**Gait rehabilitation treadmill with body weight support**

**Who and why**
- Rehabilitation clinics retrain walking after stroke, injury or surgery. Part of the patient's weight must be taken off while a therapist works beside the belt.
- The clinic runs the machine all day and pays for its repairs. Wearing parts must be changed on site with hand tools.

**Goals**
- Patients up to 150 kg, standing, walking or hanging fully in the support
- Walking surface at least 550 x 1,400 mm
- 0.2 to 10 km/h; incline to at least 12%
- Support height adjustable by at least 450 mm at any incline
- Handrails that take 1,000 N anywhere, with at least 300 mm of powered height adjustment
- A closer handhold for 750 N, with at least 100 mm of width adjustment
- Entry without climbing a step
- The treadmill can also be used with the support taken away

**Safety**
- IEC 60601-1
- A stop within reach on both sides
- After a power failure the belt must not stop dead, and a hanging patient can be let down

**Room and supply**
- Floor area 3.6 x 1.8 m, ceiling 2.7 m, no fixing to the building
- At most 400 kg
- One 230 V, 16 A outlet
- Dry indoor rooms, wiped daily with disinfectant

**Business**
- 100 a year
- Middle of the market: cost matters, after safety and easy repair
- Our shop and suppliers cover castings, mouldings, machining, sheet and tube work, extrusions, woodwork, sewn goods, coating and electronics.

---

**What the patient does to the machine**

A 150 kg patient weighs 1,470 N. He may stand at the front of the belt, lean on a rail's far end, or hang from the support. The hanging case is worst when he drifts back and the straps slant. I take 35° behind plumb, which gives 844 N rearward and 1,205 N down.

**Holding him up**

The building may not be used, so a ceiling track is out. A single mast beside the belt would stand about 605 mm off centre and carry 1,470 x 0.605 = 890 N m before any slant. I choose a portal with a column on each side and a beam across. The columns then share the load, and the therapist can reach the patient from both sides.

The portal stands on castors and rolls away when it isn't needed. Loose, it would tip. With the beam up, a 1 kN pull at 35° gives 574 N x 2.34 m = 1,340 N m, against roughly 850 N m from the load's downward part and an estimated 70 kg of portal. So six M8 screws dock it to lugs on the floor frame. The lugs adjust to the portal, because two weldments on an uneven floor never line up.

For height, a rope winch would need a fixed frame at full height. A two-tube column with 650 mm of stroke and 260 mm of overlap would be over 900 mm long when closed. Three tubes of 56, 63 and 70 mm need only about 700 mm, and the beam comes down to 1,720 mm. In each column a Tr28 x 3 left-hand and a Tr12 x 3 right-hand thread extend together, 6 mm a turn. At 100 rpm that is 10 mm/s. With 1 kN on a column the two threads need about 4 N m, and the worm gear motor gives 7. Worm and threads hold the load without a brake.

At full height the 56 x 2 tube carries 422 N at 1.32 m, or 556 N m. Over 4,420 mm³ that is 126 MPa. A sudden fall into the straps at least doubles that to 252 MPa, above the 235 at which S235 yields, so this tube is S355. The 40 x 40 x 4 beam in S355 carries 1,470 x 1.21 / 4 = 445 N m, about 95 MPa beside the eye bolt's hole, or 110 with the 35° slant. That hole is drilled, and nothing is welded there.

**Belt and drive**

The belt is 660 mm wide on 90 mm crowned rollers 1,638 mm apart. A 2.2 kW four-pole motor drives the front roller through a ribbed belt at 125:50. About 37 N m at the roller gives 37 / 0.0475 = 780 N at the belt. Sliding friction under the patient, at an assumed 0.3, takes 440 N. For the outlet's sake the inverter is set to 1.5 kW at the motor's shaft. Full torque then lasts to 1,500 / 780 = 1.9 m/s, or 6.9 km/h, and at 10 km/h 1,500 / 2.78 = 540 N are left. The motor runs on to 13. At 0.2 km/h it turns at only 28 rpm, so it has an encoder and a separately powered fan.

A dead stop would throw a patient forward. A 190 x 30 mm flywheel on the motor shaft counts as about 75 kg on the belt. On loss of mains the inverter uses its energy for a controlled but short ramp, and the brake closes afterwards.

The deck is 24 mm film-faced plywood on eight rubber cushions. It is 780 mm wide and the post feet leave 790, so deck, rollers and both belts lift out together when the belt is changed.

**Tilting a low deck**

The side beams are only 108 mm above the floor. The front pivots must rise over 200 mm, so a vertical jack has no room. Instead, an actuator with 300 mm of stroke lies flat and pulls a carriage rearward, and two 340 mm arms outside the side beams stand up and raise the deck. From level, an estimated 2.6 kN on the arms needs 2.6 x 319/118 = 7 kN. The actuator gives 10. The full stroke reaches just over 15% in 60 s. When level, the deck lies on acetal pads and the linkage rests. The columns follow the incline, so the support doesn't change as the belt rises.

Entry is by a plywood ramp. At 1:12 it would be 2.3 m long and the machine 4.5 m. I draw 10° and about 1 m. Two staples on the deck slide the ramp back as the deck tilts, which keeps the gap small.

**Something to hold**

Each rail stands on two telescopic posts with Tr16 x 4 screws. A 1 kN load on a rail's rear end puts 1.31 kN on the near post and lifts the far one by 0.31 kN, less the weight of the moving parts. The screw needs about 2.4 N m, and the gear motor gives 2.7. A keeper over each coupling takes the upward pull, which would otherwise reach the motor's shaft.

The 38 x 2 rail is S355. Its worst place is the front tip, 241 mm ahead of the last stub and 381 mm inboard. Bending and twist together give about 210 MPa.

Under each rail an inner bar hangs on two 135 mm arms, locked by star knobs and toothed rings. With 750 N over one arm, its 20 mm pin carries 101 N m, or 129 MPa.

**Making a hundred**

At 100 a year I avoid expensive moulds and press tools. Frames are sawn tube with drilled holes, welded and powder coated. Plates and covers are laser-cut, and folded where needed. Rails are bent on a mandrel. Pivot seats are bored after welding, since weld heat would pull them out of line. Rollers have crown and hub seat turned in one chucking.

The hood, housings and console shell are vacuum-formed ABS, so they have draft and rounded edges. Guards and tube bushes are printed in nylon powder. Bearings, motors, screws, buckles and mains gear are bought, and a clinic can get most of them again quickly.

One two-channel drive board is used four times, so one spare covers posts, incline and columns. Post leads run inside the side beams. A single plugged lead joins the portal to the treadmill.

A stop button stands on each housing. A 24 V battery and a hold-to-run switch let the patient down without mains; full travel takes at most 20 A x 65 s = 0.36 Ah. At that current a small lead battery gives far less than its rated 1.3 Ah, so this is to be tested.

**Assembly and service**

Posts are built on the bench and screwed on from under the beams. The running gear is lowered between them, then come the motor, the pivots, electrics, covers, hood and rails. The portal's runners are docked first, and its sides, columns, top bar and beam are built up on them. Then it is plugged in and proof-loaded. The console pole lifts out of its base so that the hood can come off. Each housing slides up over its column.

**Check against the brief**

- 150 kg: columns, beam and incline hold by the static sums above. Not shown are the portal's 60 x 40 x 2 uprights and 8 mm sole plates, which take 422 N x 2.2 m = 930 N m a side, and fatigue from daily walking: both must be worked out. The whole load path under a proof load, and a fall into slack straps, are to be tested.
- Walking surface: met, 660 mm wide and about 1,590 mm of flat length (min. 550 x 1,400).
- Speed: not yet sure at the top. The motor can run to 13 km/h, but friction and power factor are assumed, so 10 km/h with 150 kg on the belt must still be tried with the power limit under Supply. Smoothness at 0.2 km/h is to be tested.
- Incline: met, 15% (min. 12%).
- Support height: met. Of 650 mm, about 520 remain at full incline (min. 450).
- Rails: travel met, 350 mm (min. 300). The rail tube takes 1,000 N downward at its worst tip; but one of the two stubs under it alone would see 384 MPa from the twist, so their shares must be worked out. A sideways pull at full height and raising under load are to be tested.
- Closer handhold: met, 130 mm of width adjustment (min. 100) and 750 N downward. A sideways pull is to be tested.
- Entry without a step: met on foot, with about 15 mm of rise from the ramp over the bridge plate to the belt. But 10° is steep, and a wheelchair needs a helper, which the buyer hasn't agreed to yet. An unsteady patient could fall there, so a safe way up is missed: the ramp needs a handrail on each side, clear of the deck's rails, which swing back over it as the deck tilts. How these stand is to be worked out. The ramp slides and weighs only about 14 kg, which rights it with 14 x 9.81 x 0.47 = 65 N m, while 1,000 N sideways at 0.9 m makes 900.
- Use without the support: missed. The portal rolls away once six screws are out, the lugs are pushed back and one plug is pulled. But both stop buttons go with it, and their open circuit keeps the belt from starting. The treadmill still needs stop buttons of its own, two on each handrail, one beside the walking patient and one near the rear end, and a plug that closes the portal's part of the circuit, with caps to cover the portal's buttons, which are then dead. To be worked out are the buttons' seats, clear of the inner bars' swing, and their leads: only the right rail has a lead to the deck, and all four buttons must sit in the safety relay's two channels. The plug has to wait for them, since alone it would let the belt run without any stop.
- Floor area: met by the machine, about 3.25 x 1.55 m with ramp, plug and floor lead (max. 3.6 x 1.8). The mains transformer's case must still be chosen to fit beside it.
- Ceiling: met, 2,425 mm with the beam up (max. 2,700).
- Mass: estimated at 300 to 350 kg without the mains transformer and the ramp's handrails, to be weighed with them against 400.
- Supply: not shown yet. With the motor's full 2.2 kW and an assumed 80% efficiency the inverter alone would take 2,750 W. At a power factor of about 0.7, common for inverter inputs, that is 2,750 / 230 / 0.7 = 17 A. The patient needs only 440 N x 2.78 m/s = 1.2 kW at 10 km/h, hence the limit of 1.5 kW. At the same efficiency the inverter then takes 1,875 W, or 1,875 / 230 / 0.7 = 11.6 A. The 24 V supply gives 580 W at the most and takes about 660 W, or 3.0 A at a power factor of 0.95. Together that is 14.6 A, which leaves 1.4 A for the transformer's own losses. The machine is rated at 2,600 W. The whole of it must test below 16 A, or the inverter needs an input choke.
- IEC 60601-1: to be tested. The inverter's leakage needs a medical isolating transformer, which stands at the wall in its own case.
- Stops on both sides: met for a therapist beside the belt. A patient who has drifted to the rear can't reach them; the handrail buttons above are to cure that too.
- Power failure: not shown. With rotor, rollers and belt about 120 kg run on, and 440 N of friction stops them from 10 km/h in 120 x 2.78 / 440 = 0.76 s. That is near a dead stop, so a heavier flywheel must be worked out from the measured friction. Battery lowering is to be tested.
- Cost: not costed; to be priced before release.
- Daily disinfectant: not shown. Alcohol can craze ABS, so covers, coatings and harness must be tested with it.
- Repair on site: a belt change with hand tools is to be tried.

Two more weak spots stay open. The support is set by height and isn't measured in kilograms, because no load cell hangs under the beam. It also doesn't follow the pelvis within a step. The buyer must still say whether clinics need a load cell and springs there. A third is worse: the pelvic belt drawn here fits hips from about 990 mm by my estimate, and slim adults could slip out of it. So a second belt comes with every machine, its pads and bands 100 mm shorter on each side. By the same estimate it fits hips from 990 - 2 x 100 = 790 mm to about 1,180, and each belt has its range on a sewn label. Patients of 150 kg can exceed the large belt's 1,380 mm, so a third size must be worked out too.

The model below doesn't have the two other belts, the belts' size labels, the handrail stops, the plug for the stop circuit with its caps, the ramp's handrails, or the heavier flywheel yet. I won't release it before they are in.

design.py (build123d, millimetres) builds the pieces and their assembly, and ends with product, the parts list, where each made piece names the folder of its shop programs. Its other words: bodies: what moves as one, the first standing still; joins: how the copies of a body hold; joints: a tree, each at 0 in the pose drawn; stops: copies that meet at the end of a range; loops: pins that close a linkage; couples: gears, screws, belts and cables; cables: drawn only; order: each copy with the way it comes from, and how far; show: about six seconds of the product at work; carries: the load of its use; yearly: how many are made in a year; spec: the ratings, loads, sizes and flows of such a product; drives: what moves each axis; tools: tool points with their payload. Part 1 of 6:

FILE: design.py
"""Gait rehabilitation treadmill with a body weight support portal.

x: to the patient's right, y: forward from the rear end of the treads, z: up from the floor.
Tube sections are (width, height, wall, corner radius) or (diameter, wall).
"""

import math
from functools import cache

from build123d import *


CLEAR = {3: 3.4, 4: 4.5, 5: 5.5, 6: 6.6, 8: 9, 10: 11, 12: 13}  # clearance holes
PITCH = {3: 0.5, 4: 0.7, 5: 0.8, 6: 1, 8: 1.25, 10: 1.5, 12: 1.75}
WASHERS = {8: (8.4, 16, 1.6), 10: (10.5, 20, 2), 12: (13, 24, 2.5)}  # ISO 7089
SEAT_PLAY = 0.4  # of a bush in the raw bore of its tube
RUN_PLAY = 0.6  # of a telescope: precision tube strays 0.3, and its coat takes 0.14
SLIP = 0.2  # play of a boss or bush in its hole

# Treads and covers
WIDTH, FRONT_Y = 1000, 2130
TREAD_Z, TREAD_X, TREAD_L, SKIRT_Z, SHEET = 210, 370, 1622, 85, 2
SKIRT_SCREW_YS, SKIRT_SCREW_Z = (490, 840, 1190), 160
COVER_X, COVER_Y, COVER_SCREW_YS = 400, 1624, (1672, 1830, 2000)
HEM_SCREW_Y, HEM_BOSS_L = 1982, 60  # low on each side cover
PANEL_LIP, PANEL_SCREW_XS, PANEL_SCREW_Z = 35, (-420, -140, 140, 420), 94
INLET_X, INLET_Z, INLET_CUT, INLET_SCREWS = 300, 155, (64, 34), 80
OUTLET_X, OUTLET_Z, OUTLET_D, OUTLET_DEPTH, PLUG_THREAD, PLUG_REACH, PLUG_DROP = 440, 183, 24, 22, 20, 26, 48  # the portal's socket and plug

# Deck frame
SIDE_BEAM, BEAM_X, BEAM_Y0, BEAM_Y1 = (80, 100, 2, 4), 435, 5, 2085
BEAM_TOP = TREAD_Z - SHEET
BEAM_BOTTOM = BEAM_TOP - SIDE_BEAM[1]
BEAM_IN, BEAM_OUT = BEAM_X - SIDE_BEAM[0] / 2, BEAM_X + SIDE_BEAM[0] / 2
STUD_D, STUD_L = 16, WIDTH / 2 - SHEET - BEAM_OUT  # a welded boss gives thin walls a full M5 thread
FLAT_TUBE, BAY_TUBE = (60, 30, 2, 4), (60, 20, 2, 4)  # the actuator's rod passes under the bay tube
CROSS_YS = (420, 870, 1780, FRONT_Y - SHEET - FLAT_TUBE[0] / 2)
LEAD_HOLE, LEAD_HOLE_YS, LEAD_LOOP_Z = 20, (230, 560, 1460), 53
BAY_T, BAY_Y0, BAY_Y1, BAY_NOTCH = 5, 1730, 2115, (37, 35)
BAY_Z = BEAM_BOTTOM + BAY_T

# Floor frame and incline
FOOT_H, BUSH_D = 14, 20
FLOOR_X, FLOOR_L, SMALL_TUBE = 350, 2020, (30, 30, 2, 4)
FLOOR_TOP = FOOT_H + FLAT_TUBE[1]
FOOT_YS = (90, 1010, 1900)
AXLE_TUBE, AXLE_TUBE_L, END_PLATE_T = (80, 40, 3, 4), 930, 5
HINGE_TUBE, HINGE_TUBE_L, HINGE_FLOAT = (80, 40, 2, 4), 920, 3  # the left lug locates the deck; the right floats so far each way
ANCHOR_TUBE = (80, 50, 2.5, 4)
SHOE, SHOE_SCREW = (96, 60, 4), 36
CARRIAGE_Z = FLOOR_TOP + SHOE[2] + AXLE_TUBE[1] / 2
# The level deck lies on two pads on the carriage, 5 clear of the actuator's rod, and the linkage is idle.
REST_PAD, REST_SCREW, REST_SINK = (50, 72, BEAM_BOTTOM - CARRIAGE_Z - AXLE_TUBE[1] / 2), 25, 13.2  # the heads lie 1 under the face
HINGE_Y, HINGE_Z = 150, FLOOR_TOP + HINGE_TUBE[1] / 2
# The arms lean toward the hinge, and the actuator pulls their feet under them: 7 kN at the most, from level with the patient at the front.
LIFT_Y, LIFT_Z, LIFT_ARM, LIFT_ARM_W, LINK_T = 1600, 186, 340, 40, 8
CARRIAGE_Y = LIFT_Y + math.sqrt(LIFT_ARM**2 - (LIFT_Z - CARRIAGE_Z) ** 2)
BOSS_D, BOSS_L, BOSS_X, JOURNAL, SPIGOT, END_PLAY = 30, 82, 477, 20, 8, 0.5
SLEEVE_FLANGE, BOSS_THREAD, BOSS_DRILL = 3, 32, 40
RAM_CLOSED, RAM_STROKE, RAM_EYE, RAM_ROD, RAM_PIN = 500, 300, 32, 30, 12
CLEVIS_L, CLEVIS_HOLE, CLEVIS_END = 50, 3.2, 5.5  # ISO 2341 B
FORK_T, FORK_REACH, FORK_NOSE = 4, 25, 19.5
ROD_PIN_Y = CARRIAGE_Y - AXLE_TUBE[0] / 2 - FORK_REACH
RAM_PIN_Y = ROD_PIN_Y - RAM_CLOSED - RAM_STROKE  # the rod is out while the deck is level
ANCHOR_Y = RAM_PIN_Y - FORK_REACH - ANCHOR_TUBE[0] / 2
INCLINE = 8.8  # 15 %
# A dock lug is set to the portal where that stands: it shifts 5 each way on its outrigger, and its slot takes 11 of levelling and 5 of uneven floor.
OUTRIGGER_L, DOCK_LUG, DOCK_BOLT, DOCK_BOLT_HOLE, DOCK_SLOT = 150, (36, 54, 5), 32, 20, (-11, 5)

# Rollers, deck and belt
ROLLER, ROLLER_HALF, ROLLER_YS, ROLLER_Z = (90, 3), 344, (62, 1700), 160
ROLLER_END, CROWN_L, ROLLER_SEAT = 89, 200, 85  # the crown centres the belt
HUB_W, HUB_SPIGOT, HUB_BORE, HUB_PRESS = 27, 25, 46, 0.09
HUB_X = ROLLER_HALF + HUB_W
BEARING = (25, 52, 15)  # 6205
AXLE_D, AXLE_HALF, CLIP_GROOVE, CLIP_SLOT, CLIP_T = 28, BEAM_IN - 3, 23.9, 1.3, 1.2  # DIN 471
BRACKET_T, BRACKET_H, BRACKET_BACK, BRACKET_FORE, BOLT_HOLE = 20, 60, 59, 40, 11  # the tension bolts float 1.5 each way
TAKE_UP, SQUARING, DROP_IN = 25, 3, 16  # the rear roller's travel, the front one's, and how far from their places both lift out
BRACKET_X, LEDGE_FORE, LEDGE_Z, LEDGE_TOP = BEAM_IN - BRACKET_T / 2, 27, BEAM_BOTTOM - 1, 13
GUARD_X, GUARD_R, GUARD_WALL, GUARD_BACK, GUARD_LEG, GUARD_PILOT = (334, 369), 46.5, 4, 3, 120, 2.6
BRIDGE_H, BRIDGE_FLANGE, BRIDGE_EAR, GUARD_SCREW_Y = 76, 22, 26, 10  # its edge stands under 8 from the belt
BRIDGE_ARM, BRIDGE_SCREW_YS, BRIDGE_SLOT = (30, 102, 8), (-44, 2), 9  # the screws' places from the rear roller
BELT_W, BELT_T = 660, 2.5  # the crown keeps it within the 4 that the finger guards leave each way
DECK_W, DECK_Y0, DECK_L, DECK_T = 780, 150, 1502, 24  # it runs on under the fascia, and floors the strips beside the belt
DECK_NOTCH, DECK_NOTCH_R = (52, 25), 6.5  # the pulley guard stands in it
DECK_SINK = 18.4  # for ISO 10642 M8
DECK_TOP = ROLLER_Z + ROLLER[0] / 2
CUSHION, CUSHION_X, CUSHION_YS = (30, 20), 372, (195, 645, 1095, 1545)
ANGLE, ANGLE_L = (40, 40, 5), 50
CUSHION_Z = DECK_TOP - DECK_T - CUSHION[1]

# Belt drive: IEC 100L motor and a PK poly-V belt
MOTOR_X, MOTOR_Y, MOTOR_H, MOTOR_D = -311, 1908, 100, 196
MOTOR_SHAFT, MOTOR_KEY = (28, 60), (8, 31)
MOTOR_FEET = [(MOTOR_X + x, MOTOR_Y + y) for x in (63, 203) for y in (-80, 80)]
MOTOR_FOOT_T, MOTOR_REAR, MOTOR_L, TERMINAL_BOX = 13, 232, 381, (100, 100, 42)
MOTOR_Z = BAY_Z + MOTOR_H
BIG_PULLEY, SMALL_PULLEY, PULLEY_HUB = 125, 50, 44
# The flywheel's 0.025 kg m2 counts as 77 kg on the belt, so that without power the belt runs out at about 1.2 m/s2 under a patient.
FLYWHEEL, FLYWHEEL_HOLE, FLYWHEEL_HOLES, FLYWHEEL_PCD = (190, 30), 38, 6, 100
PULLEY_GUARD_R, PULLEY_GUARD_T, PULLEY_GUARD_FOOT, PULLEY_GUARD_YS = 67, 2.5, 3, (-12, 12)
RIBS, RIB_PITCH, RIB_DEPTH, RIB_ROOT, RIB_ANGLE = 7, 3.56, 3.2, 0.6, 40  # ISO 9982

# Hood: (y, height on the centre line, height at the edge of the crown)
HOOD_ROWS = ((1560, 322, 200), (1660, 352, 246), (1780, 390, 312), (1900, 421, 368), (2000, 432, 392), (2080, 424, 388), (2150, 402, 366))
HOOD_Y, HOOD_FLANGE, HOOD_T, HOOD_R, HOOD_DRAFT, HOOD_CROWN = 1612, 24, 2.8, 45, (12, 7), 520
HOOD_SCREWS = [(s * 488, y) for s in (-1, 1) for y in (1690, 1900)] + [(s * 250, FRONT_Y - 13) for s in (-1, 1)]
FASCIA_Y, FASCIA_FOOT = 1650, (418, 450)
SCANNER, SCANNER_Z, SCANNER_WINDOW, SCANNER_SCREW = (70, 50, 56), 285, (56, 30), (80, 33)
HOOD_PLUG_Y = 1900
BLISTER, BLISTER_Y, BLISTER_TOP, BLISTER_DRAFT, BLISTER_R, BLISTER_EDGE = (230, 130), 1636, 364, 25, 25, 9  # over the scanner
TRIM_D = 11  # on the brow

# Ramp
RAMP_Y, RAMP_Z, RAMP_ANGLE, RAMP_W, RAMP_T = -6, 192, 10, 960, 15
RAMP_L = math.floor((RAMP_Z - RAMP_T * math.cos(math.radians(RAMP_ANGLE))) / math.sin(math.radians(RAMP_ANGLE)))
GROOVE_W, GROOVE_L, GROOVE_DEPTH, GROOVE_FIRST, GROOVE_PITCH, GROOVES = 12, 810, 2, 40, 37.5, 26
RAMP_NOSE, RAMP_SINK, RIB_PILOT = 8, 8.4, 2.8
RIB_X, CHEEK_XS, RIB_T, RIB_L = 309, (-465, 0, 465), 18, 880  # the ribs slide between the floor rails
# The deck's rear end swings back as it tilts. Two staples on it run in slanted slots of the ribs, and keep the ramp 4 to 7 from it
STAPLE_D, STAPLE_R, STAPLE_W, STAPLE_Y, STAPLE_Z = 10, 12, 46, -40, 138
SLOT_ANGLE, SLOT_DROP, RAMP_SLIDE = 20, 45, 20 + TAKE_UP
RAMP_SCREW_YS = [-GROOVE_FIRST - (k + 0.5) * GROOVE_PITCH for k in (2, 10, 18)]
RAMP_SCREWS = [(x, y) for x in sorted((*CHEEK_XS, -RIB_X, RIB_X)) for y in RAMP_SCREW_YS]

# Rail posts
POST_YS = (312, 1358)
POST_OUTER, POST_OUTER_L, POST_INNER, POST_INNER_L = (70, 70, 1.5, 3), 553, (63, 63, 1.5, 3), 600
POST_FOOT, POST_FOOT_BACK, POST_SCREW = (SIDE_BEAM[0], 115, 8), 40, 24  # flush with the beam, so that the deck lifts out between the feet
BACKER, POST_BASE_T = (80, 80, 8), 10  # the post's four screws come from under the beam
POST_TOP, POST_CAP_T, NUT_PLATE_T, GLIDE_T, SEAM_NOTCH = 1008, 8, 6, 10, (10, 1.5)
COLLAR_RIM, COLLAR_DEPTH = 3, 25
# A bush reaches round its tube's mouth with two tabs. Their screws only locate it, and are locked at 0.3 N m; they end in the tube's wall,
# over a dimple in the bush, whose running face is unbroken
BUSH_TAB, BUSH_TAB_PLAY, BUSH_SCREW_Z, BUSH_SINK, BUSH_DIMPLE, COLLAR_TAB_X = (12, 17, 2.6), 0.1, 11, 7, 4.7, 18
POST_TUBE_Z = POST_TOP - POST_CAP_T - POST_INNER_L
GEARMOTOR, GEARMOTOR_PILOT, GEARMOTOR_PCD, GEARMOTOR_SHAFT, GEARMOTOR_HOLE = (42, 131), (25, 2.5), 32, (8, 22), 46
THRUST = (12, 26, 4)  # AXK 1226 with its washers
COUPLING_D, COUPLING_L, COUPLING_FLANGE, SET_SCREW_Z, CROSS_PIN, CROSS_PIN_Z = 22, 34, (30, 3.5), 6.5, (3, 20), 25
KEEPER, KEEPER_PCD, KEEPER_PLAY = (50, 11), 41, 0.3
LEAD_SCREW, LEAD_END, LEAD_TAP, POST_LEAD, STOP_WASHER = (16, 400), (10, 18), 16, 4, (8.4, 24, 2)
POST_NUT, POST_NUT_FLANGE, POST_NUT_PCD = (28, 36), (48, 10), 38
POST_Z = BEAM_TOP + POST_FOOT[2]
POST_MOUTH_Z = POST_Z + POST_BASE_T + POST_OUTER_L
COUPLING_Z = POST_Z + THRUST[2]
RAIL_RANGE = [-110, 240]  # the nut stops on the coupling 10 lower, and on the stop washer 4 higher

# Handrails and inner bars
RAIL, RAIL_BEND, RAIL_Z = (38, 2), 100, 1066
RAIL_PATH = ((0, -14, 785), (0, -14, 925), (0, 122, RAIL_Z), (0, 1480, RAIL_Z), (0, 1657, 1243), (-381, 1657, 1243))  # x from the posts' line
HEAD_T, HEAD_W, HEAD_BACK, HEAD_FORE = 8, 70, 82, 50
STUB, STUB_YS = (28, 2), (-58, 28)
PIVOT = (8, 92)  # inboard and toward the middle from the post's axis; a knob stands 29 from its post and 22 or more from its bar
ARM_L, ARM_W, ARM_T, ARM_POSE = 135, 25, 12, 56
LOCK, EAR_R = (31, 48, 6), 27  # a serrated locking ring, and the land that it is welded on
ARM_Z = POST_TOP - 2 * LOCK[2] - ARM_T
# An arm's hub turns on a fixed pin, which takes the bending; the knob only draws the teeth together, and backs off 4 to a washer.
PIN_D, PIN_BOSS, PIN_PLAY, ARM_HUB, HUB_DROP = 20, (28, 7), 0.06, (30, 27), 4
KNOB, KNOB_HUB, KNOB_THREAD, KNOB_BORE, KNOB_TRAVEL = (63, 42), (24, 21), (12, 22), 20, 4
KNOB_Z = ARM_Z - HUB_DROP - WASHERS[12][2]
ARM_BUSH, ARM_BUSH_FLANGE, SHOULDER_L, SHOULDER_PLAY = 14, (20, 2.5), 16, 0.2  # the bush, not the plate, sets the end play
BAR, BAR_Z, BAR_OVERHANG, BAR_BOSS_D, BAR_CAP = (35, 1.5), 964, 24, 18, (5, 14)
BAR_SPAN = POST_YS[1] - POST_YS[0] - 2 * PIVOT[1]
SWITCH_BOX, SWITCH_SCREW = (60, 34, 44), (24, -66)

# Console: half widths and heights of its outline, from the middle of the screen
CONSOLE_Z, CONSOLE_OUTLINE, CONSOLE_R, CONSOLE_BACK_R = 1335, ((138, 112), (152, -100), (72, -283)), 12, 7
CONSOLE_DEPTH, CONSOLE_T, CONSOLE_DRAFT = 50, 3, 4
SCREEN, SCREEN_BODY, VESA, BEEPER = (171, 128), (220, 168), 75, (105, 78)  # 8.4 inch
STAND_HOLE, STAND_LEAD_Z = 20, 70
STAND, STAND_Y, STAND_TOP, STAND_FOOT, STAND_SCREW = (48, 2), 2040, 1385, (110, 64, 6), (42, 20)
STAND_BASE, STAND_BASE_TOP, STAND_LAP = (52, 1.8), 540, 100  # the pole lifts out, and the hood comes off over its base
SOCKET, SOCKET_L, SOCKET_SCREW, VESA_PLATE, CONSOLE_LEAD_Z = (54, 2.8), 100, 25, (100, 6), -115
CONSOLE_Y = STAND_Y - SOCKET[0] / 2 - VESA_PLATE[1] - CONSOLE_DEPTH

# Electrics in the bay: (x, y) and the screws' places
INVERTER, INVERTER_AT, INVERTER_SCREW = (108, 128, 150), (162, 1850), (44, 70)
SUPPLY, SUPPLY_AT, SUPPLY_SCREW = (124, 225, 41), (305, 1925), (25, 75)
RELAY, RELAY_AT = (23, 80, 100), (125, 1995)
CONTACTOR, CONTACTOR_AT, RAIL_CONTACTOR_AT = (45, 60, 72), (180, 1995), (20, 1783)
FUSES, FUSES_AT = (45, 86, 35), (305, 1783)
FILTER, FILTER_AT = (52, 90, 40), (150, 2082)
RESISTOR, RESISTOR_AT = (56, 190, 30), (-220, 2055)
CONVERTER, CONVERTER_AT = (40, 70, 45), (-90, 1778)
BUFFER, BUFFER_AT = (40, 100, 80), (-215, 1778)
LUG_T, LUG_OUT = 4, 7
EARTH_AT, BOND_AT, PANEL_EARTH = (225, 2056), (215, 2040), (232, 150)  # a land 16 across is masked from the powder round each, and left bare
SHELF, SHELF_AT, SHELF_SCREW, SHELF_H = (164, 270, 3), (306, 1935), (74, 95), 70
BOARD, BOARD_SCREW, BOARD_H, BOARD_PITCH = (100, 80, 1.6), (46, 36), 8, 90
TERMINALS = {"motor A": (-20, 33), "encoder A": (-7, 34), "encoder B": (7, 34), "motor B": (20, 33),
             "supply": (-21, -30), "bus 1": (-2, -29), "bus 2": (6, -29), "input": (14, -30), "battery": (30, -30)}

# Portal
PORTAL_X, COLUMN_Y, LEG_Y = 605, 993, 1425
CASTOR_H, CASTOR_YS = 100, (450, 1580)
RUNNER, RUNNER_Y0, RUNNER_L, RUNNER_CAP_T = (120, 30, 2, 4), 413, 1204, 3
RUNNER_TOP = CASTOR_H + RUNNER[1]
SOLE, SOLE_Y, SOLE_R, SOLE_BOLTS = (115, 605, 8), 1187, 25, (38, 275)
CRUSH = (14, 2.5)
RUNNER_SKIRT, RUNNER_SKIRT_Y0 = (970, 36), 530
DOCK_YS, DOCK_Z, DOCK_GAP = (940, 1285, 1435), CASTOR_H - CRUSH[0] / 2, 2  # six screws hold the portal to the floor frame, so that a pull on the harness can't tip it
DOCK_X, RUNNER_SKIRT_X = PORTAL_X - RUNNER[0] / 2 - DOCK_GAP, PORTAL_X + RUNNER[0] / 2 - RUNNER[3]
UPRIGHT, PORTAL_TOP = (60, 40, 2, 4), 1874
UPRIGHT_Z = RUNNER_TOP + SOLE[2]
LEG_HOLE_ZS, LEG_LEAD_Z = (825, 915), 1032
CORNER, CORNER_T, CORNER_LEG, CORNER_R = (78, 130), 20, 13, 55
CORNER_BOLTS = ((24, 62), (50, 94))  # along the top bar and down the leg, from the inside corner
HOUSING, HOUSING_Y0, HOUSING_T, HOUSING_DRAFT, HOUSING_R, HOUSING_EDGE = (110, 525, 87), 945, 2.5, 3, 14, 6
SKIN_PLAY = 0.18  # under what seats on a housing's outside, which is the free side of the formed sheet
LEG_SPAN, LEG_OPENING = LEG_Y - COLUMN_Y, (UPRIGHT[0] + 2, UPRIGHT[1] + 2, UPRIGHT[3])
NOSE_H, NOSE_YS, NOSE_R = 67, (20, 50), 12  # the lower end round the column, and its slope, from the column's axis
FLOOR_PLATE_Z, FLOOR_PLATE_T = 965, 8
HOUSING_TOP = FLOOR_PLATE_Z + HOUSING[2]
HOUSING_Z = FLOOR_PLATE_Z + FLOOR_PLATE_T
TAB, TAB_SCREW_Z, TAB_FOOT, TAB_REAR_X, TAB_SIDE_Y = (20, 26, 6), 990, 16.6, 30, 1126
STOP_Y, STOP_HOLE, GLAND_Y, GLAND_D = 1185, 22.3, 1238, 16
LOWERING_SWITCH, LOWERING_Y, LOWERING_Z, LOWERING_BUSH = (36, 33, 30), 1215, 1015, 12
PACK_Y, BATTERY, STRAP_T, STRAP_SCREW = 1300, (86, 97, 52), 1.5, 62

# Lifting columns: lowest, middle and top tube, all seamless precision tube to EN 10305-1
TUBES, TUBE_LS = ((56, 2), (63, 1.5), (70, 1.5)), (600, 616, 632)
GEARBOX, GEARBOX_SCREW, COLUMN_FLANGE_T = (96, 72, 43), (38, 27), 8
TUBE_ZS = (HOUSING_Z + GEARBOX[2] + COLUMN_FLANGE_T, 1225, 1422)
TUBE_TOPS = [z + l for z, l in zip(TUBE_ZS, TUBE_LS)]
COLUMN_HOLE, COLUMN_COLLAR_H = TUBES[2][0] + 6, 20  # a housing slides up over all three stages and their bushes; a collar fills its hole
RING_T, RING_BORES, RING_PCD = 6, (39, 29), 47  # the middle ring shuts the head bearing in
MOUTH_RIM, MOUTH_DEPTH = 4, 30
COLUMN_NUT, COLUMN_NUT_FLANGE = (38, 36), (56, 6)
HOLLOW_SPINDLE, INNER_SPINDLE, DRIVE_TUBE, STAGE_LEAD = (28, 430), (12, 400), (16, 655), 3  # left hand outside and right hand inside, so that the stages add
SPINDLE_BORE, SPINDLE_NECK = 19.5, (23, 7)  # leaves a wall of 2.5 under the thread's root of 24.5
SPINDLE_POINT = (6, 8)  # tip and length of the cone that leads the inner spindle back into the drive tube as the column comes down
SPINDLE_SQUARE, SQUARE_PLAY = (10, RING_T - 0.5, 1.5), 0.3  # across, height and corner radius; in the column's cap it keeps the inner spindle from turning
WHEEL_PIN, WHEEL_PIN_Z = (4, 22), 20  # holds the drive tube in the worm wheel against the drag of the climbing spindle; its height on the tube
HEAD_BEARING, COLUMN_HEAD_T = (20, 32, 7), 14  # 6804
LIFT_RANGE = [-340, 310]
CROSSBEAM, CROSSBEAM_L, CROSSBEAM_SCREW = (40, 40, 4, 6), 1270, 23
CROSSBEAM_Z = TUBE_TOPS[2] + RING_T

# Suspension
EYE_R, EYE_WIRE, EYE_DROP, EYE_COLLAR, EYE_SHANK, EYE_HOLE = 14, 8, 18, (20, 6), (8, 55), 8.5  # the ring and collar of DIN 580 M8
SNAP_L, SNAP_WIRE, SNAP_SMALL, SNAP_BIG, SNAP_SLEEVE = 70, 7, 8.5, 14, (9, 20)
EYE_Z = CROSSBEAM_Z - EYE_DROP - EYE_R + EYE_WIRE / 2  # where the snap hook bears
BOW_Z = EYE_Z - SNAP_L + 2 * SNAP_WIRE  # where the spreader's bow bears
BOW_D, BOW_R, BOW_LEG = 8, 11, 9
SPREADER, SPREADER_R, SPREADER_ANGLE = (35, 2), 550, 28
SPREADER_COLLAR, SPREADER_COLLAR_L, SPREADER_CAP_T = (41, 2.8), 22, 5
SPREADER_Z = BOW_Z - (BOW_R - BOW_D / 2) - BOW_LEG - math.sqrt((SPREADER_COLLAR[0] / 2) ** 2 - (BOW_R - BOW_D / 2) ** 2)
HOOK_D, HOOK_R, HOOK_ANGLE, HOOK_IN, HOOK_OUT, HOOK_TIP = 10, 20, 190, 15, 6, 16
HANGER_D, HANGER_R, HANGER_H = 6, 9, 44  # the webbing loop, bunched on its hook

# Harness, as worn: half width, half depth and corner radius of the pads' outside
WEB_W, WEB_T, PAD_T, BINDING, LAP_GAP = 38, 2, 8, 8, 0.04
PELVIS, PELVIS_Y, PAD_Z, PAD_H = (195, 135, 110), 630, 1095, 260
PAD_GAPS, PAD_RS = (8, 60), (70, 20)  # behind and in front; with the bands' tails of 170, it fits hips of 990 to 1380
BAND_ZS, STAY_TOP = (1140, 1240), 1385
THIGH, THIGH_Y, CUFF_Z, CUFF_H, CUFF_GAP, CUFF_R = (90, 90, 55), 570, 735, 95, 15, 18
STRAP_Z, STRAP_LAP, LOOP_W, STAY_ANGLE, ADJUSTER_ANGLE = 1365, 45, 25, 28, 50
LOOP_SWINGS, OUTER_SWINGS, TAIL_SWINGS = (-22, 4), (16, 12), (38, 56)  # left and right, from the line of the strap
LOOP_LS, LOOP_R, RUNG, RUNG_XS = (250, 150), 20, (12, 10), (160, 215)
LEG_BUCKLE, LEG_TAIL, THIGH_TAIL = 160, 120, 170  # the buckle's place on the line of the side stay, from between the bands
BUCKLE, BUCKLE_BAR, ADJUSTER, ADJUSTER_BARS, BAR_WRAP = (63, 45, 9), 27, (32, 45, 10), (-3, 11), 3  # webbing turns round a bar at this radius

# The hood's plug
HOLE_PLUG_HOLE = 16  # hole in the panel
HOLE_PLUG_HEAD = 20  # head diameter
HOLE_PLUG_TALL = 1.6  # head height above the panel
HOLE_PLUG_CROWN = 1  # how much of that is domed
HOLE_PLUG_DEEP = 9  # depth behind the panel's front
HOLE_PLUG_PANEL_MIN = 0.8  # thinnest panel
HOLE_PLUG_PANEL_MAX = 3.2  # thickest panel
HOLE_PLUG_WALL = 1.14  # finger thickness
HOLE_PLUG_FINGERS = 6  # fingers

PATIENT = 150  # kg

SIDES = (-1, 1)
UP, DOWN, RIGHT, LEFT, FORE, AFT = (0, 0, 1), (0, 0, -1), (1, 0, 0), (-1, 0, 0), (0, 1, 0), (0, -1, 0)
LOW, HIGH = (Align.CENTER, Align.CENTER, Align.MIN), (Align.CENTER, Align.CENTER, Align.MAX)


def at(point, up=UP, x=None):
    """The place whose z axis points along up."""
    return Plane(origin=point, x_dir=x, z_dir=up).location


def polar(r, angle):
    return r * math.cos(math.radians(angle)), r * math.sin(math.radians(angle))


def corners(x, y, centre=(0, 0)):
    return [(centre[0] + i * x, centre[1] + j * y) for i in SIDES for j in SIDES]


def bolt_circle(d, count, start=0):
    return [polar(d / 2, start + 360 * k / count) for k in range(count)]


def section(size, plane=Plane.XY):
    """The section of a round or a box tube."""
    with BuildSketch(plane) as sketch:
        if len(size) == 2:
            Circle(size[0] / 2)
            Circle(size[0] / 2 - size[1], mode=Mode.SUBTRACT)
        else:
            w, h, wall, r = size
            RectangleRounded(w, h, r)
            RectangleRounded(w - 2 * wall, h - 2 * wall, r - wall, mode=Mode.SUBTRACT)
    return sketch.sketch


def half_section(*points):
    """The (r, z) outline of a turned piece."""
    with BuildSketch(Plane.XZ) as sketch:
        with BuildLine():
            Polyline(*points, close=True)
        make_face()
    return sketch.sketch


def ribbon(moves, t, start=(0, 0), heading=0, plane=Plane.XY):
    """A strip seen edge-on. A number is a straight run, (angle, radius) a bend to the left, both along its middle."""
    here, left = Vector(start), lambda a: Vector(polar(1, a + 90))
    with BuildSketch(plane) as sketch:
        with BuildLine():
            Line(here + left(heading) * t / 2, here - left(heading) * t / 2)
            for move in moves:
                if isinstance(move, tuple):
                    angle, r = move[0], math.copysign(move[1], move[0])
                    centre = here + left(heading) * r
                    for side in SIDES:
                        ThreePointArc(*[centre - left(heading + angle * k) * (r + side * t / 2) for k in (0, 0.5, 1)])
                    heading += angle
                    here = centre - left(heading) * r
                else:
                    there = here + Vector(polar(move, heading))
                    for side in SIDES:
                        Line(here + left(heading) * side * t / 2, there + left(heading) * side * t / 2)
                    here = there
            Line(here + left(heading) * t / 2, here - left(heading) * t / 2)
        make_face()
    return sketch.sketch


def lip(middle, out, down, length, depth, t, wings=(0, 0)):
    """Folds a flange at radius t. middle: on the outer face, where the bend starts; wings widen its flat part at each end."""
    plane = Plane(origin=middle, x_dir=out, z_dir=Vector(out).cross(Vector(down)))
    extrude(ribbon([(90, 1.5 * t), depth - 2 * t], t, (0, t / 2), plane=plane), amount=length / 2, both=True)
    for side, wing in zip(SIDES, wings):
        if wing:
            with Locations(plane.location * Pos(1.5 * t, t + depth / 2, side * (length + wing) / 2)):
                Box(t, depth - 2 * t, wing)


def drill(points, way, d, depth):
    with Locations(*[at(p, way) for p in points]):
        Cylinder(d / 2, depth, align=LOW, mode=Mode.SUBTRACT)


def holes(points, d):
    """Holes in the sketch that is open."""
    with Locations(*points):
        Circle(d / 2, mode=Mode.SUBTRACT)


def countersink(points, z, d):
    """A 90 degree countersink, d across at the upper face z."""
    with Locations(*[(x, y, z) for x, y in points]):
        Cone(0, d / 2, d / 2, align=HIGH, mode=Mode.SUBTRACT)


# ---- Floor frame and incline


def make_floor_rail():
    with BuildPart() as rail:
        extrude(section(FLAT_TUBE, Plane.XZ), amount=-FLOOR_L)
        drill([(0, y, -FLAT_TUBE[1] / 2) for y in FOOT_YS], UP, BUSH_D + SLIP, FLAT_TUBE[2])
    return rail.part


def make_floor_tie():
    with BuildPart() as tie:
        extrude(section(SMALL_TUBE, Plane.YZ), amount=FLOOR_X - FLAT_TUBE[0] / 2, both=True)
    return tie.part


def make_outrigger():
    """Runs along z from the floor rail, with y up."""
    with BuildPart() as tube:
        extrude(section(SMALL_TUBE), amount=OUTRIGGER_L)
        drill([(0, SMALL_TUBE[1] / 2, DOCK_X - DOCK_BOLT - FLOOR_X - FLAT_TUBE[0] / 2)], AFT, BUSH_D + SLIP, SMALL_TUBE[2])
    return tube.part


def make_dock_lug():
    """Pushed back, it lets the portal roll past with 5 to spare. The dock screw is the z axis, and y is up."""
    (w, foot, t), low = DOCK_LUG, FLOOR_TOP - DOCK_Z
    with BuildPart() as lug:
        with BuildSketch() as upright:
            with Locations((0, low + 2 * t)):
                Rectangle(w, DOCK_SLOT[1] + 13 - low - 2 * t, align=(Align.CENTER, Align.MIN))
            fillet(upright.vertices().group_by(Axis.Y)[-1], 8)
            SlotCenterPoint((0, sum(DOCK_SLOT) / 2), (0, DOCK_SLOT[1]), CLEAR[8], mode=Mode.SUBTRACT)
        extrude(amount=-t)
        lip((0, low + 2 * t, 0), AFT, DOWN, w, foot, t)
        drill([(0, low, -DOCK_BOLT)], FORE, DOCK_BOLT_HOLE, t)
    return lug.part


def make_foot_bush():
    with BuildPart() as bush:  # takes the M10 stem of a foot or a castor, or a dock lug's screw
        Cylinder(BUSH_D / 2, FLAT_TUBE[1] - FLAT_TUBE[2], align=LOW)
        Hole(5)
    return bush.part


def make_anchor_tube():
    with BuildPart() as tube:
        extrude(section(ANCHOR_TUBE, Plane.YZ), amount=FLOOR_X + FLAT_TUBE[0] / 2 - 8, both=True)
    return tube.part


def make_hinge_tube():
    with BuildPart() as tube:
        extrude(section(HINGE_TUBE, Plane.YZ), amount=HINGE_TUBE_L / 2, both=True)
    return tube.part


SHOE_SCREW_XS = [s * FLOOR_X + k * SHOE_SCREW for s in SIDES for k in SIDES]
REST_SCREWS = [(0, s * REST_SCREW) for s in SIDES]


def make_carriage_tube():
    with BuildPart() as tube:
        extrude(section(AXLE_TUBE, Plane.YZ), amount=AXLE_TUBE_L / 2, both=True)
        drill([(x, 0, -AXLE_TUBE[1] / 2) for x in SHOE_SCREW_XS], UP, STUD_D + SLIP, AXLE_TUBE[2])
        drill([(s * BEAM_X, y, AXLE_TUBE[1] / 2) for s in SIDES for _, y in REST_SCREWS], DOWN, 5, AXLE_TUBE[2])
    return tube.part


def make_end_plate():
    with BuildPart() as plate:
        with BuildSketch():
            RectangleRounded(*AXLE_TUBE[:2], AXLE_TUBE[3])
            holes([(0, 0)], BOSS_D + SLIP)
        extrude(amount=END_PLATE_T)
    return plate.part


def make_pivot_boss():
    r = BOSS_D / 2
    with BuildPart() as boss:
        revolve(half_section((0, -BOSS_L), (r - 1, -BOSS_L), (r, 1 - BOSS_L), (r, -0.5), (r - 0.5, 0), (JOURNAL / 2 + 0.5, 0), (JOURNAL / 2, -0.5),
                             (JOURNAL / 2, -SPIGOT), (5, -SPIGOT), (5, -BOSS_THREAD), (4.25, -BOSS_THREAD), (4.25, 2.55 - BOSS_DRILL), (0, -BOSS_DRILL)))
    return boss.part


SLEEVE_TOP = LINK_T + 2 * END_PLAY + SLEEVE_FLANGE
FLOATING_TOP = SLEEVE_TOP + 2 * HINGE_FLOAT


def flanged_sleeve(top):
    r, under = JOURNAL / 2 - 0.025, top - SLEEVE_FLANGE  # 0.05 of running play
    with BuildPart() as sleeve:
        revolve(half_section((5.25, -SPIGOT), (r - 0.5, -SPIGOT), (r, 0.5 - SPIGOT), (r, under), (BOSS_D / 2, under), (BOSS_D / 2, top), (5.25, top)))
    return sleeve.part


def make_pivot_sleeve():
    return flanged_sleeve(SLEEVE_TOP)


def make_floating_sleeve():
    return flanged_sleeve(FLOATING_TOP)


def make_lift_arm():
    with BuildPart() as arm:
        with BuildSketch():
            SlotCenterToCenter(LIFT_ARM, LIFT_ARM_W)
            holes([(s * LIFT_ARM / 2, 0) for s in SIDES], JOURNAL)
        extrude(amount=LINK_T / 2, both=True)
    return arm.part


def make_hinge_lug():
    with BuildPart() as lug:
        with BuildSketch():
            with Locations((0, 0)):
                Circle(LIFT_ARM_W / 2)
            Polygon((-LIFT_ARM_W / 2, 0), (LIFT_ARM_W / 2, 0), (50, 60), (50, 125), (-50, 125), (-50, 60), align=None)
            holes([(0, 0)], JOURNAL)
        extrude(amount=LINK_T / 2, both=True)
    return lug.part


def make_fork_plate():
    with BuildPart() as plate:
        with BuildSketch() as outline:
            Polygon((-24, -FORK_NOSE), (24, -FORK_NOSE), (40, FORK_REACH), (-40, FORK_REACH), align=None)
            fillet(outline.vertices().group_by(Axis.Y)[0], 5)
            holes([(0, 0)], RAM_PIN + 0.3)
        extrude(amount=FORK_T)
    return plate.part


def make_shoe():
    with BuildPart() as shoe:
        with BuildSketch():
            RectangleRounded(*SHOE[:2], 6)
            holes([(s * SHOE_SCREW, 0) for s in SIDES], CLEAR[5])
        extrude(amount=SHOE[2])
    return shoe.part


def make_rest_pad():
    t = REST_PAD[2]
    with BuildPart() as pad:
        with BuildSketch():
            RectangleRounded(*REST_PAD[:2], 6)
            holes(REST_SCREWS, CLEAR[5])
        extrude(amount=t)
        countersink(REST_SCREWS, t, REST_SINK)
    return pad.part


# ---- Deck frame


def make_side_beam():
    top, wall = SIDE_BEAM[1] / 2, SIDE_BEAM[2]
    screws = [p for y in POST_YS for p in corners(POST_SCREW, POST_SCREW, (0, y))]
    with BuildPart() as beam:
        extrude(section(SIDE_BEAM, Plane.XZ.offset(-BEAM_Y0)), amount=BEAM_Y0 - BEAM_Y1)
        drill([(0, y, top) for y in POST_YS], DOWN, GEARMOTOR_HOLE, SIDE_BEAM[1])
        drill([(*p, top) for p in screws], DOWN, CRUSH[0] + SLIP, SIDE_BEAM[1])
        drill([(0, y, -top) for y in LEAD_HOLE_YS], UP, LEAD_HOLE, wall)
        drill([(0, y, top) for y in COVER_SCREW_YS], DOWN, STUD_D + SLIP, wall)
        drill([(0, ROLLER_YS[1] + y, -top) for y in PULLEY_GUARD_YS], UP, STUD_D + SLIP, wall)
        drill([(SIDE_BEAM[0] / 2, LIFT_Y, LIFT_Z - BEAM_BOTTOM - top)], LEFT, BOSS_D + SLIP, SIDE_BEAM[0])
    return beam.part


def make_post_backer():
    """Lies under the side beam, and carries the pull of a post's screws to its walls."""
    with BuildPart() as backer:
        with BuildSketch():
            RectangleRounded(*BACKER[:2], 4)
            holes([(0, 0)], GEARMOTOR_HOLE)
            holes(corners(POST_SCREW, POST_SCREW), CLEAR[8])
        extrude(amount=BACKER[2])
    return backer.part


def make_cross_tube():
    with BuildPart() as tube:
        extrude(section(FLAT_TUBE, Plane.YZ), amount=BEAM_OUT - 5, both=True)
    return tube.part


def make_bay_tube():
    with BuildPart() as tube:
        extrude(section(BAY_TUBE, Plane.YZ), amount=BEAM_OUT - 5, both=True)
    return tube.part


def make_front_tube():
    with BuildPart() as tube:
        add(make_cross_tube())
        drill([(x, FLAT_TUBE[0] / 2, PANEL_SCREW_Z - BEAM_BOTTOM + FLAT_TUBE[1] / 2) for x in PANEL_SCREW_XS], AFT, STUD_D + SLIP, FLAT_TUBE[2])
    return tube.part


def lug_screws(size, place, across=False):
    reach = size[1] / 2 + LUG_OUT
    return [(place[0] + s * reach * across, place[1] + s * reach * (not across)) for s in SIDES]


UNIT_SCREWS = [*corners(*INVERTER_SCREW, INVERTER_AT), *lug_screws(RELAY, RELAY_AT), *lug_screws(CONTACTOR, CONTACTOR_AT),
               *lug_screws(FILTER, FILTER_AT, True), *lug_screws(RESISTOR, RESISTOR_AT, True), *lug_screws(CONTACTOR, RAIL_CONTACTOR_AT, True), *lug_screws(FUSES, FUSES_AT, True),
               *lug_screws(CONVERTER, CONVERTER_AT, True), *lug_screws(BUFFER, BUFFER_AT, True)]


def make_bay_floor():
    with BuildPart() as floor:
        with BuildSketch():
            with Locations((0, (BAY_Y1 - BAY_Y0) / 2)):
                RectangleRounded(2 * BEAM_IN - 10, BAY_Y1 - BAY_Y0, 5)
            with Locations((-ROLLER_HALF - HUB_W / 2, 0)):  # the pulley guard closes this notch
                Rectangle(*BAY_NOTCH, align=(Align.CENTER, Align.MIN), mode=Mode.SUBTRACT)
            near = lambda points: [(x, y - BAY_Y0) for x, y in points]
            with Locations(*near(MOTOR_FEET)):  # the motor slides to tension its belt
                SlotCenterToCenter(16, CLEAR[10], rotation=90, mode=Mode.SUBTRACT)
            holes(near(UNIT_SCREWS + corners(*SHELF_SCREW, SHELF_AT)), 4)
            holes(near(corners(*SUPPLY_SCREW, SUPPLY_AT)), CLEAR[4])
            holes(near([*corners(*STAND_SCREW, (0, STAND_Y)), EARTH_AT, BOND_AT]), 5)
            with Locations(*near([(x, MOTOR_Y) for x in range(-60, 100, 20)])):  # cooling air
                SlotOverall(150, 8, rotation=90, mode=Mode.SUBTRACT)
        extrude(amount=BAY_T)
    return floor.part


def make_rear_bracket():
    """The rear axle slides on its ledge; the roller's axis is x."""
    low, ledge, wall = LEDGE_Z - ROLLER_Z, -BEARING[0] / 2, -TAKE_UP - BEARING[0] / 2 - 0.5
    with BuildPart() as bracket:
        with BuildSketch(Plane.YZ) as outline:
            Polygon((-BRACKET_BACK, low), (LEDGE_FORE, low), (LEDGE_FORE, ledge), (wall, ledge), (wall, LEDGE_TOP), (-BRACKET_BACK, LEDGE_TOP), align=None)
            fillet(outline.vertices(), 3)
        extrude(amount=BRACKET_T / 2, both=True)
        drill([(0, -BRACKET_BACK, 0)], FORE, BOLT_HOLE, BRACKET_BACK + wall)
        drill([(0, y, low) for y in BRIDGE_SCREW_YS], UP, 6, 14)
        drill([(0, y, low) for y in BRIDGE_SCREW_YS], UP, 5, 17)
    return bracket.part


def make_drive_bracket():
    """Hooks over the front axle, which the ribbed belt pulls upward; the roller's axis is x."""
    slot = BEARING[0] + 0.4
    with BuildPart() as bracket:
        with BuildSketch(Plane.YZ):
            with Locations(((BRACKET_BACK - BRACKET_FORE) / 2, 0)):
                RectangleRounded(BRACKET_FORE + BRACKET_BACK, BRACKET_H, 3)
            SlotCenterPoint(((SQUARING - DROP_IN) / 2, 0), (SQUARING, 0), slot, mode=Mode.SUBTRACT)
            with Locations((-DROP_IN, 0)):
                Rectangle(slot, BRACKET_H, align=(Align.CENTER, Align.MIN), mode=Mode.SUBTRACT)
        extrude(amount=BRACKET_T / 2, both=True)
        drill([(0, BRACKET_BACK, 0)], AFT, BOLT_HOLE, BRACKET_BACK - SQUARING)
    return bracket.part


def make_cushion_angle():
    w, h, wall = ANGLE
    with BuildPart() as angle:
        with BuildSketch(Plane.XZ):
            Polygon((0, 0), (w, 0), (w, wall), (wall, wall), (wall, h), (0, h), align=None)
        extrude(amount=ANGLE_L / 2, both=True)
        drill([(BEAM_IN - CUSHION_X, 0, 0)], UP, CLEAR[8], wall)
    return angle.part


def make_screw_boss():
    with BuildPart() as boss:
        Cylinder(STUD_D / 2, STUD_L, align=LOW)
        Hole(2.5)
    return boss.part


def make_hem_boss():
    """Lies under a side beam, and reaches out to the side cover's hem."""
    with BuildPart() as boss:
        Cylinder(STUD_D / 2, HEM_BOSS_L, align=HIGH)
        drill([(0, 0, 0)], DOWN, 5, 14)
        drill([(0, 0, 0)], DOWN, 4.2, 17)
    return boss.part


# ---- Deck, rollers and belt drive

CUSHIONS = [(s * CUSHION_X, y) for s in SIDES for y in CUSHION_YS]


def make_deck():
    screws = [(x, y - DECK_Y0) for x, y in CUSHIONS]
    with BuildPart() as deck:
        with BuildSketch():
            Rectangle(DECK_W, DECK_L, align=(Align.CENTER, Align.MIN))
            with Locations((-DECK_W / 2, DECK_L)):
                RectangleRounded(2 * DECK_NOTCH[0], 2 * DECK_NOTCH[1], DECK_NOTCH_R, mode=Mode.SUBTRACT)
            holes(screws, CLEAR[8])
        extrude(amount=-DECK_T)
        countersink(screws, 0, DECK_SINK)
    return deck.part


def make_roller_tube():
    r, bore, seat = ROLLER[0] / 2, ROLLER[0] / 2 - ROLLER[1], ROLLER_SEAT / 2
    floor = ROLLER_HALF - HUB_SPIGOT - 1
    end = [(r, ROLLER_HALF - CROWN_L), (ROLLER_END / 2, ROLLER_HALF), (seat + 0.3, ROLLER_HALF), (seat, ROLLER_HALF - 1), (seat, floor), (bore, floor)]
    with BuildPart() as tube:
        revolve(half_section(*end, *[(r, -z) for r, z in reversed(end)]))
    return tube.part


RIB_MOUTH = RIB_ROOT + 2 * RIB_DEPTH * math.tan(math.radians(RIB_ANGLE / 2))


def rib_places(middle):
    return [middle + (k - (RIBS - 1) / 2) * RIB_PITCH for k in range(RIBS)]


def rib_grooves(r, middle):
    """The outline of the PK grooves in a rim of radius r, with z rising."""
    return [p for z in rib_places(middle) for p in ((r, z - RIB_MOUTH / 2), (r - RIB_DEPTH, z - RIB_ROOT / 2), (r - RIB_DEPTH, z + RIB_ROOT / 2), (r, z + RIB_MOUTH / 2))]


def hub_section(r, rim=()):
    spigot, seat = (ROLLER_SEAT + HUB_PRESS) / 2, BEARING[1] / 2 - 0.01  # the seat is N7
    return half_section((HUB_BORE / 2, -HUB_SPIGOT), (spigot - 0.6, -HUB_SPIGOT), (spigot, 2 - HUB_SPIGOT), (spigot, 0), (r, 0), *rim, (r, HUB_W - 0.5), (r - 0.5, HUB_W),
                        (seat + 0.5, HUB_W), (seat, HUB_W - 0.5), (seat, HUB_W - BEARING[2]), (HUB_BORE / 2, HUB_W - BEARING[2]))


def make_roller_hub():
    with BuildPart() as hub:
        revolve(hub_section(ROLLER_END / 2))
    return hub.part


def make_drive_hub():
    with BuildPart() as hub:
        revolve(hub_section(BIG_PULLEY / 2, rib_grooves(BIG_PULLEY / 2, HUB_W / 2)))
    return hub.part


def make_roller_axle():
    seat, groove, shoulder = BEARING[0] / 2 - 0.01, CLIP_GROOVE / 2, HUB_X - BEARING[2] - 0.5  # g6: the inner rings stand still, and slip on
    end = [(AXLE_D / 2, shoulder), (seat, shoulder), (seat, HUB_X), (groove, HUB_X), (groove, HUB_X + CLIP_SLOT), (seat, HUB_X + CLIP_SLOT),
           (seat, AXLE_HALF - 1), (seat - 1, AXLE_HALF), (0, AXLE_HALF)]
    with BuildPart() as axle:
        revolve(half_section(*[(r, -z) for r, z in reversed(end)], *end))
        drill([(0, -seat, s * BRACKET_X) for s in SIDES], FORE, 8, 2 * seat)  # the tension bolts' threads
    return axle.part


def keyway(length):
    """Through a hub on the motor's shaft, to DIN 6885."""
    Box(MOTOR_KEY[1] - MOTOR_SHAFT[0] / 2 + 0.3, MOTOR_KEY[0], length, align=(Align.MIN, Align.CENTER, Align.MIN), mode=Mode.SUBTRACT)

def make_flywheel():
    bore, r, w = MOTOR_SHAFT[0] / 2, FLYWHEEL[0] / 2, FLYWHEEL[1]
    with BuildPart() as wheel:
        revolve(half_section((bore + 0.5, 0), (r - 1, 0), (r, 1), (r, w - 1), (r - 1, w), (bore, w), (bore, 0.5)))
        drill([(*p, 0) for p in bolt_circle(FLYWHEEL_PCD, FLYWHEEL_HOLES, 180 / FLYWHEEL_HOLES)], UP, FLYWHEEL_HOLE, w)
        keyway(w)
    return wheel.part


PULLEY_L = MOTOR_SHAFT[1] - FLYWHEEL[1]


def make_motor_pulley():
    bore, r, rim = MOTOR_SHAFT[0] / 2, SMALL_PULLEY / 2, PULLEY_L - HUB_W
    with BuildPart() as pulley:
        revolve(half_section((bore + 0.5, 0), (PULLEY_HUB / 2, 0), (PULLEY_HUB / 2, rim), (r, rim), *rib_grooves(r, rim + HUB_W / 2), (r, PULLEY_L), (bore, PULLEY_L), (bore, 0.5)))
        keyway(PULLEY_L)
    return pulley.part


BRIDGE_Y, GUARD_MID = ROLLER_YS[0] - BRACKET_BACK - SHEET, sum(GUARD_X) / 2
BRIDGE_HALF, BRIDGE_LOW = BRACKET_X + BRIDGE_ARM[0] / 2, LEDGE_Z - BRIDGE_ARM[2] - ROLLER_Z


def make_bridge():
    """Shuts the gap behind the belt, and is slid back with the rear roller as the belt is taken up. The rear face is y = 0, and the roller's height z = 0."""
    flat = BRIDGE_H / 2 - 2 * SHEET
    with BuildPart() as bridge:
        with BuildSketch(Plane.XZ):
            Rectangle(2 * GUARD_X[1], 2 * flat)
            with Locations((0, BRIDGE_EAR)):
                Rectangle(2 * BRIDGE_HALF, BRIDGE_EAR - BRIDGE_LOW, align=(Align.CENTER, Align.MAX))
            with Locations((0, -flat)):
                Rectangle(2 * GUARD_X[1] + 2 * SHEET, BRIDGE_H, align=(Align.CENTER, Align.MAX), mode=Mode.SUBTRACT)
            holes([(s * BRACKET_X, 0) for s in SIDES], 20)  # the tension bolts' heads and washers
        extrude(amount=-SHEET)
        for s in SIDES:
            lip((0, 0, s * flat), (0, 0, s), FORE, 2 * GUARD_X[1], BRIDGE_FLANGE, SHEET)
            drill([(k * GUARD_MID, GUARD_SCREW_Y, s * BRIDGE_H / 2) for k in SIDES], (0, 0, -s), 4, SHEET)
    return bridge.part


def make_bridge_arm():
    """Reaches from the bridge under a rear bracket"""
    w, length, t = BRIDGE_ARM
    with BuildPart() as arm:
        with BuildSketch() as outline:
            Rectangle(w, length, align=(Align.CENTER, Align.MIN))
            fillet(outline.vertices().group_by(Axis.Y)[-1], 6)
            with Locations(*[(0, BRACKET_BACK + y + TAKE_UP / 2) for y in BRIDGE_SCREW_YS]):
                SlotCenterToCenter(TAKE_UP, BRIDGE_SLOT, rotation=90, mode=Mode.SUBTRACT)
        extrude(amount=-t)
    return arm.part


STAPLE_PATH = [(s * STAPLE_W / 2, k * (BRIDGE_Y - STAPLE_Y), 0) for s, k in ((-1, 1), (-1, 0), (1, 0), (1, 1))]


def make_ramp_staple():
    """The middle of its bar is the origin"""
    with BuildLine() as path:
        FilletPolyline(*STAPLE_PATH, radius=STAPLE_R)
    return wire_along(path.wire(), STAPLE_D)


def make_finger_guard():
    """Sits in the bridge, and shields the end of the rear roller and its nip, from 4 beside the belt and on over the deck; the roller's axis is x"""
    high = BRIDGE_H / 2 - SHEET
    with BuildPart() as guard:
        with BuildSketch(Plane.YZ) as outline:
            with Locations((-BRACKET_BACK, 0)):
                RectangleRounded(BRACKET_BACK, 2 * high, SHEET + 1, align=(Align.MIN, Align.CENTER))
            for r, mode in ((GUARD_R + GUARD_WALL, Mode.ADD), (GUARD_R, Mode.SUBTRACT)):
                with Locations((-GUARD_BACK, 0)):
                    Circle(r, mode=mode)
                    Rectangle(GUARD_LEG + GUARD_BACK, 2 * r, align=(Align.MIN, Align.CENTER), mode=mode)
        extrude(amount=(GUARD_X[1] - GUARD_X[0]) / 2, both=True)
        for s in SIDES:
            drill([(0, GUARD_SCREW_Y - SHEET - BRACKET_BACK, s * high)], (0, 0, -s), GUARD_PILOT, 10)
    return guard.part


def make_pulley_guard():
    """Closes the belt drive from behind and below; the front roller's middle is the origin"""
    r, t, cheek, foot = PULLEY_GUARD_R + PULLEY_GUARD_T, PULLEY_GUARD_T, 18, BEAM_BOTTOM - ROLLER_Z
    top, front, inner, outer = BEAM_TOP - ROLLER_Z, CROSS_YS[2] - BAY_TUBE[0] / 2 - 2 - ROLLER_YS[1], ROLLER_HALF - 3, HUB_X + 3.5
    with BuildPart() as guard:
        with BuildSketch(Plane.YZ.offset(-outer)) as outline:
            Polygon((front, -r), (front, cheek - r), (cheek - r, cheek - r), (cheek - r, top), (-r, top), (-r, -r), align=None)
            fillet(outline.vertices().sort_by_distance((-r, -r, 0))[0], cheek)
        extrude(amount=outer - inner, dir=RIGHT)
        with BuildSketch(Plane.YZ.offset(2 - outer)) as hollow:
            Polygon((front, t - r), (front, top - t), (t - r, top - t), (t - r, t - r), align=None)
            fillet(hollow.vertices().sort_by_distance((-r, -r, 0))[0], cheek - t)
        extrude(amount=outer - inner - 4, dir=RIGHT, mode=Mode.SUBTRACT)
        for x in (-outer, -inner - 2):  # the cheeks close up to the roller
            with BuildSketch(Plane.YZ.offset(x)):
                Polygon((0, cheek - r), (0, 0), (-33, 0), (-33, top), (cheek - r, top), (cheek - r, cheek - r), align=None)
                Circle(ROLLER[0] / 2 + 5, mode=Mode.SUBTRACT)
            extrude(amount=2, dir=RIGHT)
        with Locations((-outer, -r, foot)):  # two ribs shut the gaps behind and under the bracket
            Box(BEAM_IN - 1 - outer, t, top - foot, align=(Align.MAX, Align.MIN, Align.MIN))
        with Locations((-outer, 0, foot)):
            Box(BEAM_IN - 1 - outer, t, -foot - BRACKET_H / 2 - 1, align=(Align.MAX, Align.CENTER, Align.MIN))
            Box(BEAM_X + 12 - outer, 48, PULLEY_GUARD_FOOT, align=(Align.MAX, Align.CENTER, Align.MAX))
        drill([(-BEAM_X, y, foot) for y in PULLEY_GUARD_YS], DOWN, CLEAR[5], PULLEY_GUARD_FOOT)
    return guard.part


# ---- Treads, covers and hood

SKIRT = TREAD_Z - SKIRT_Z
FOLD = 2 * SHEET  # from an outer face to the start of its bend
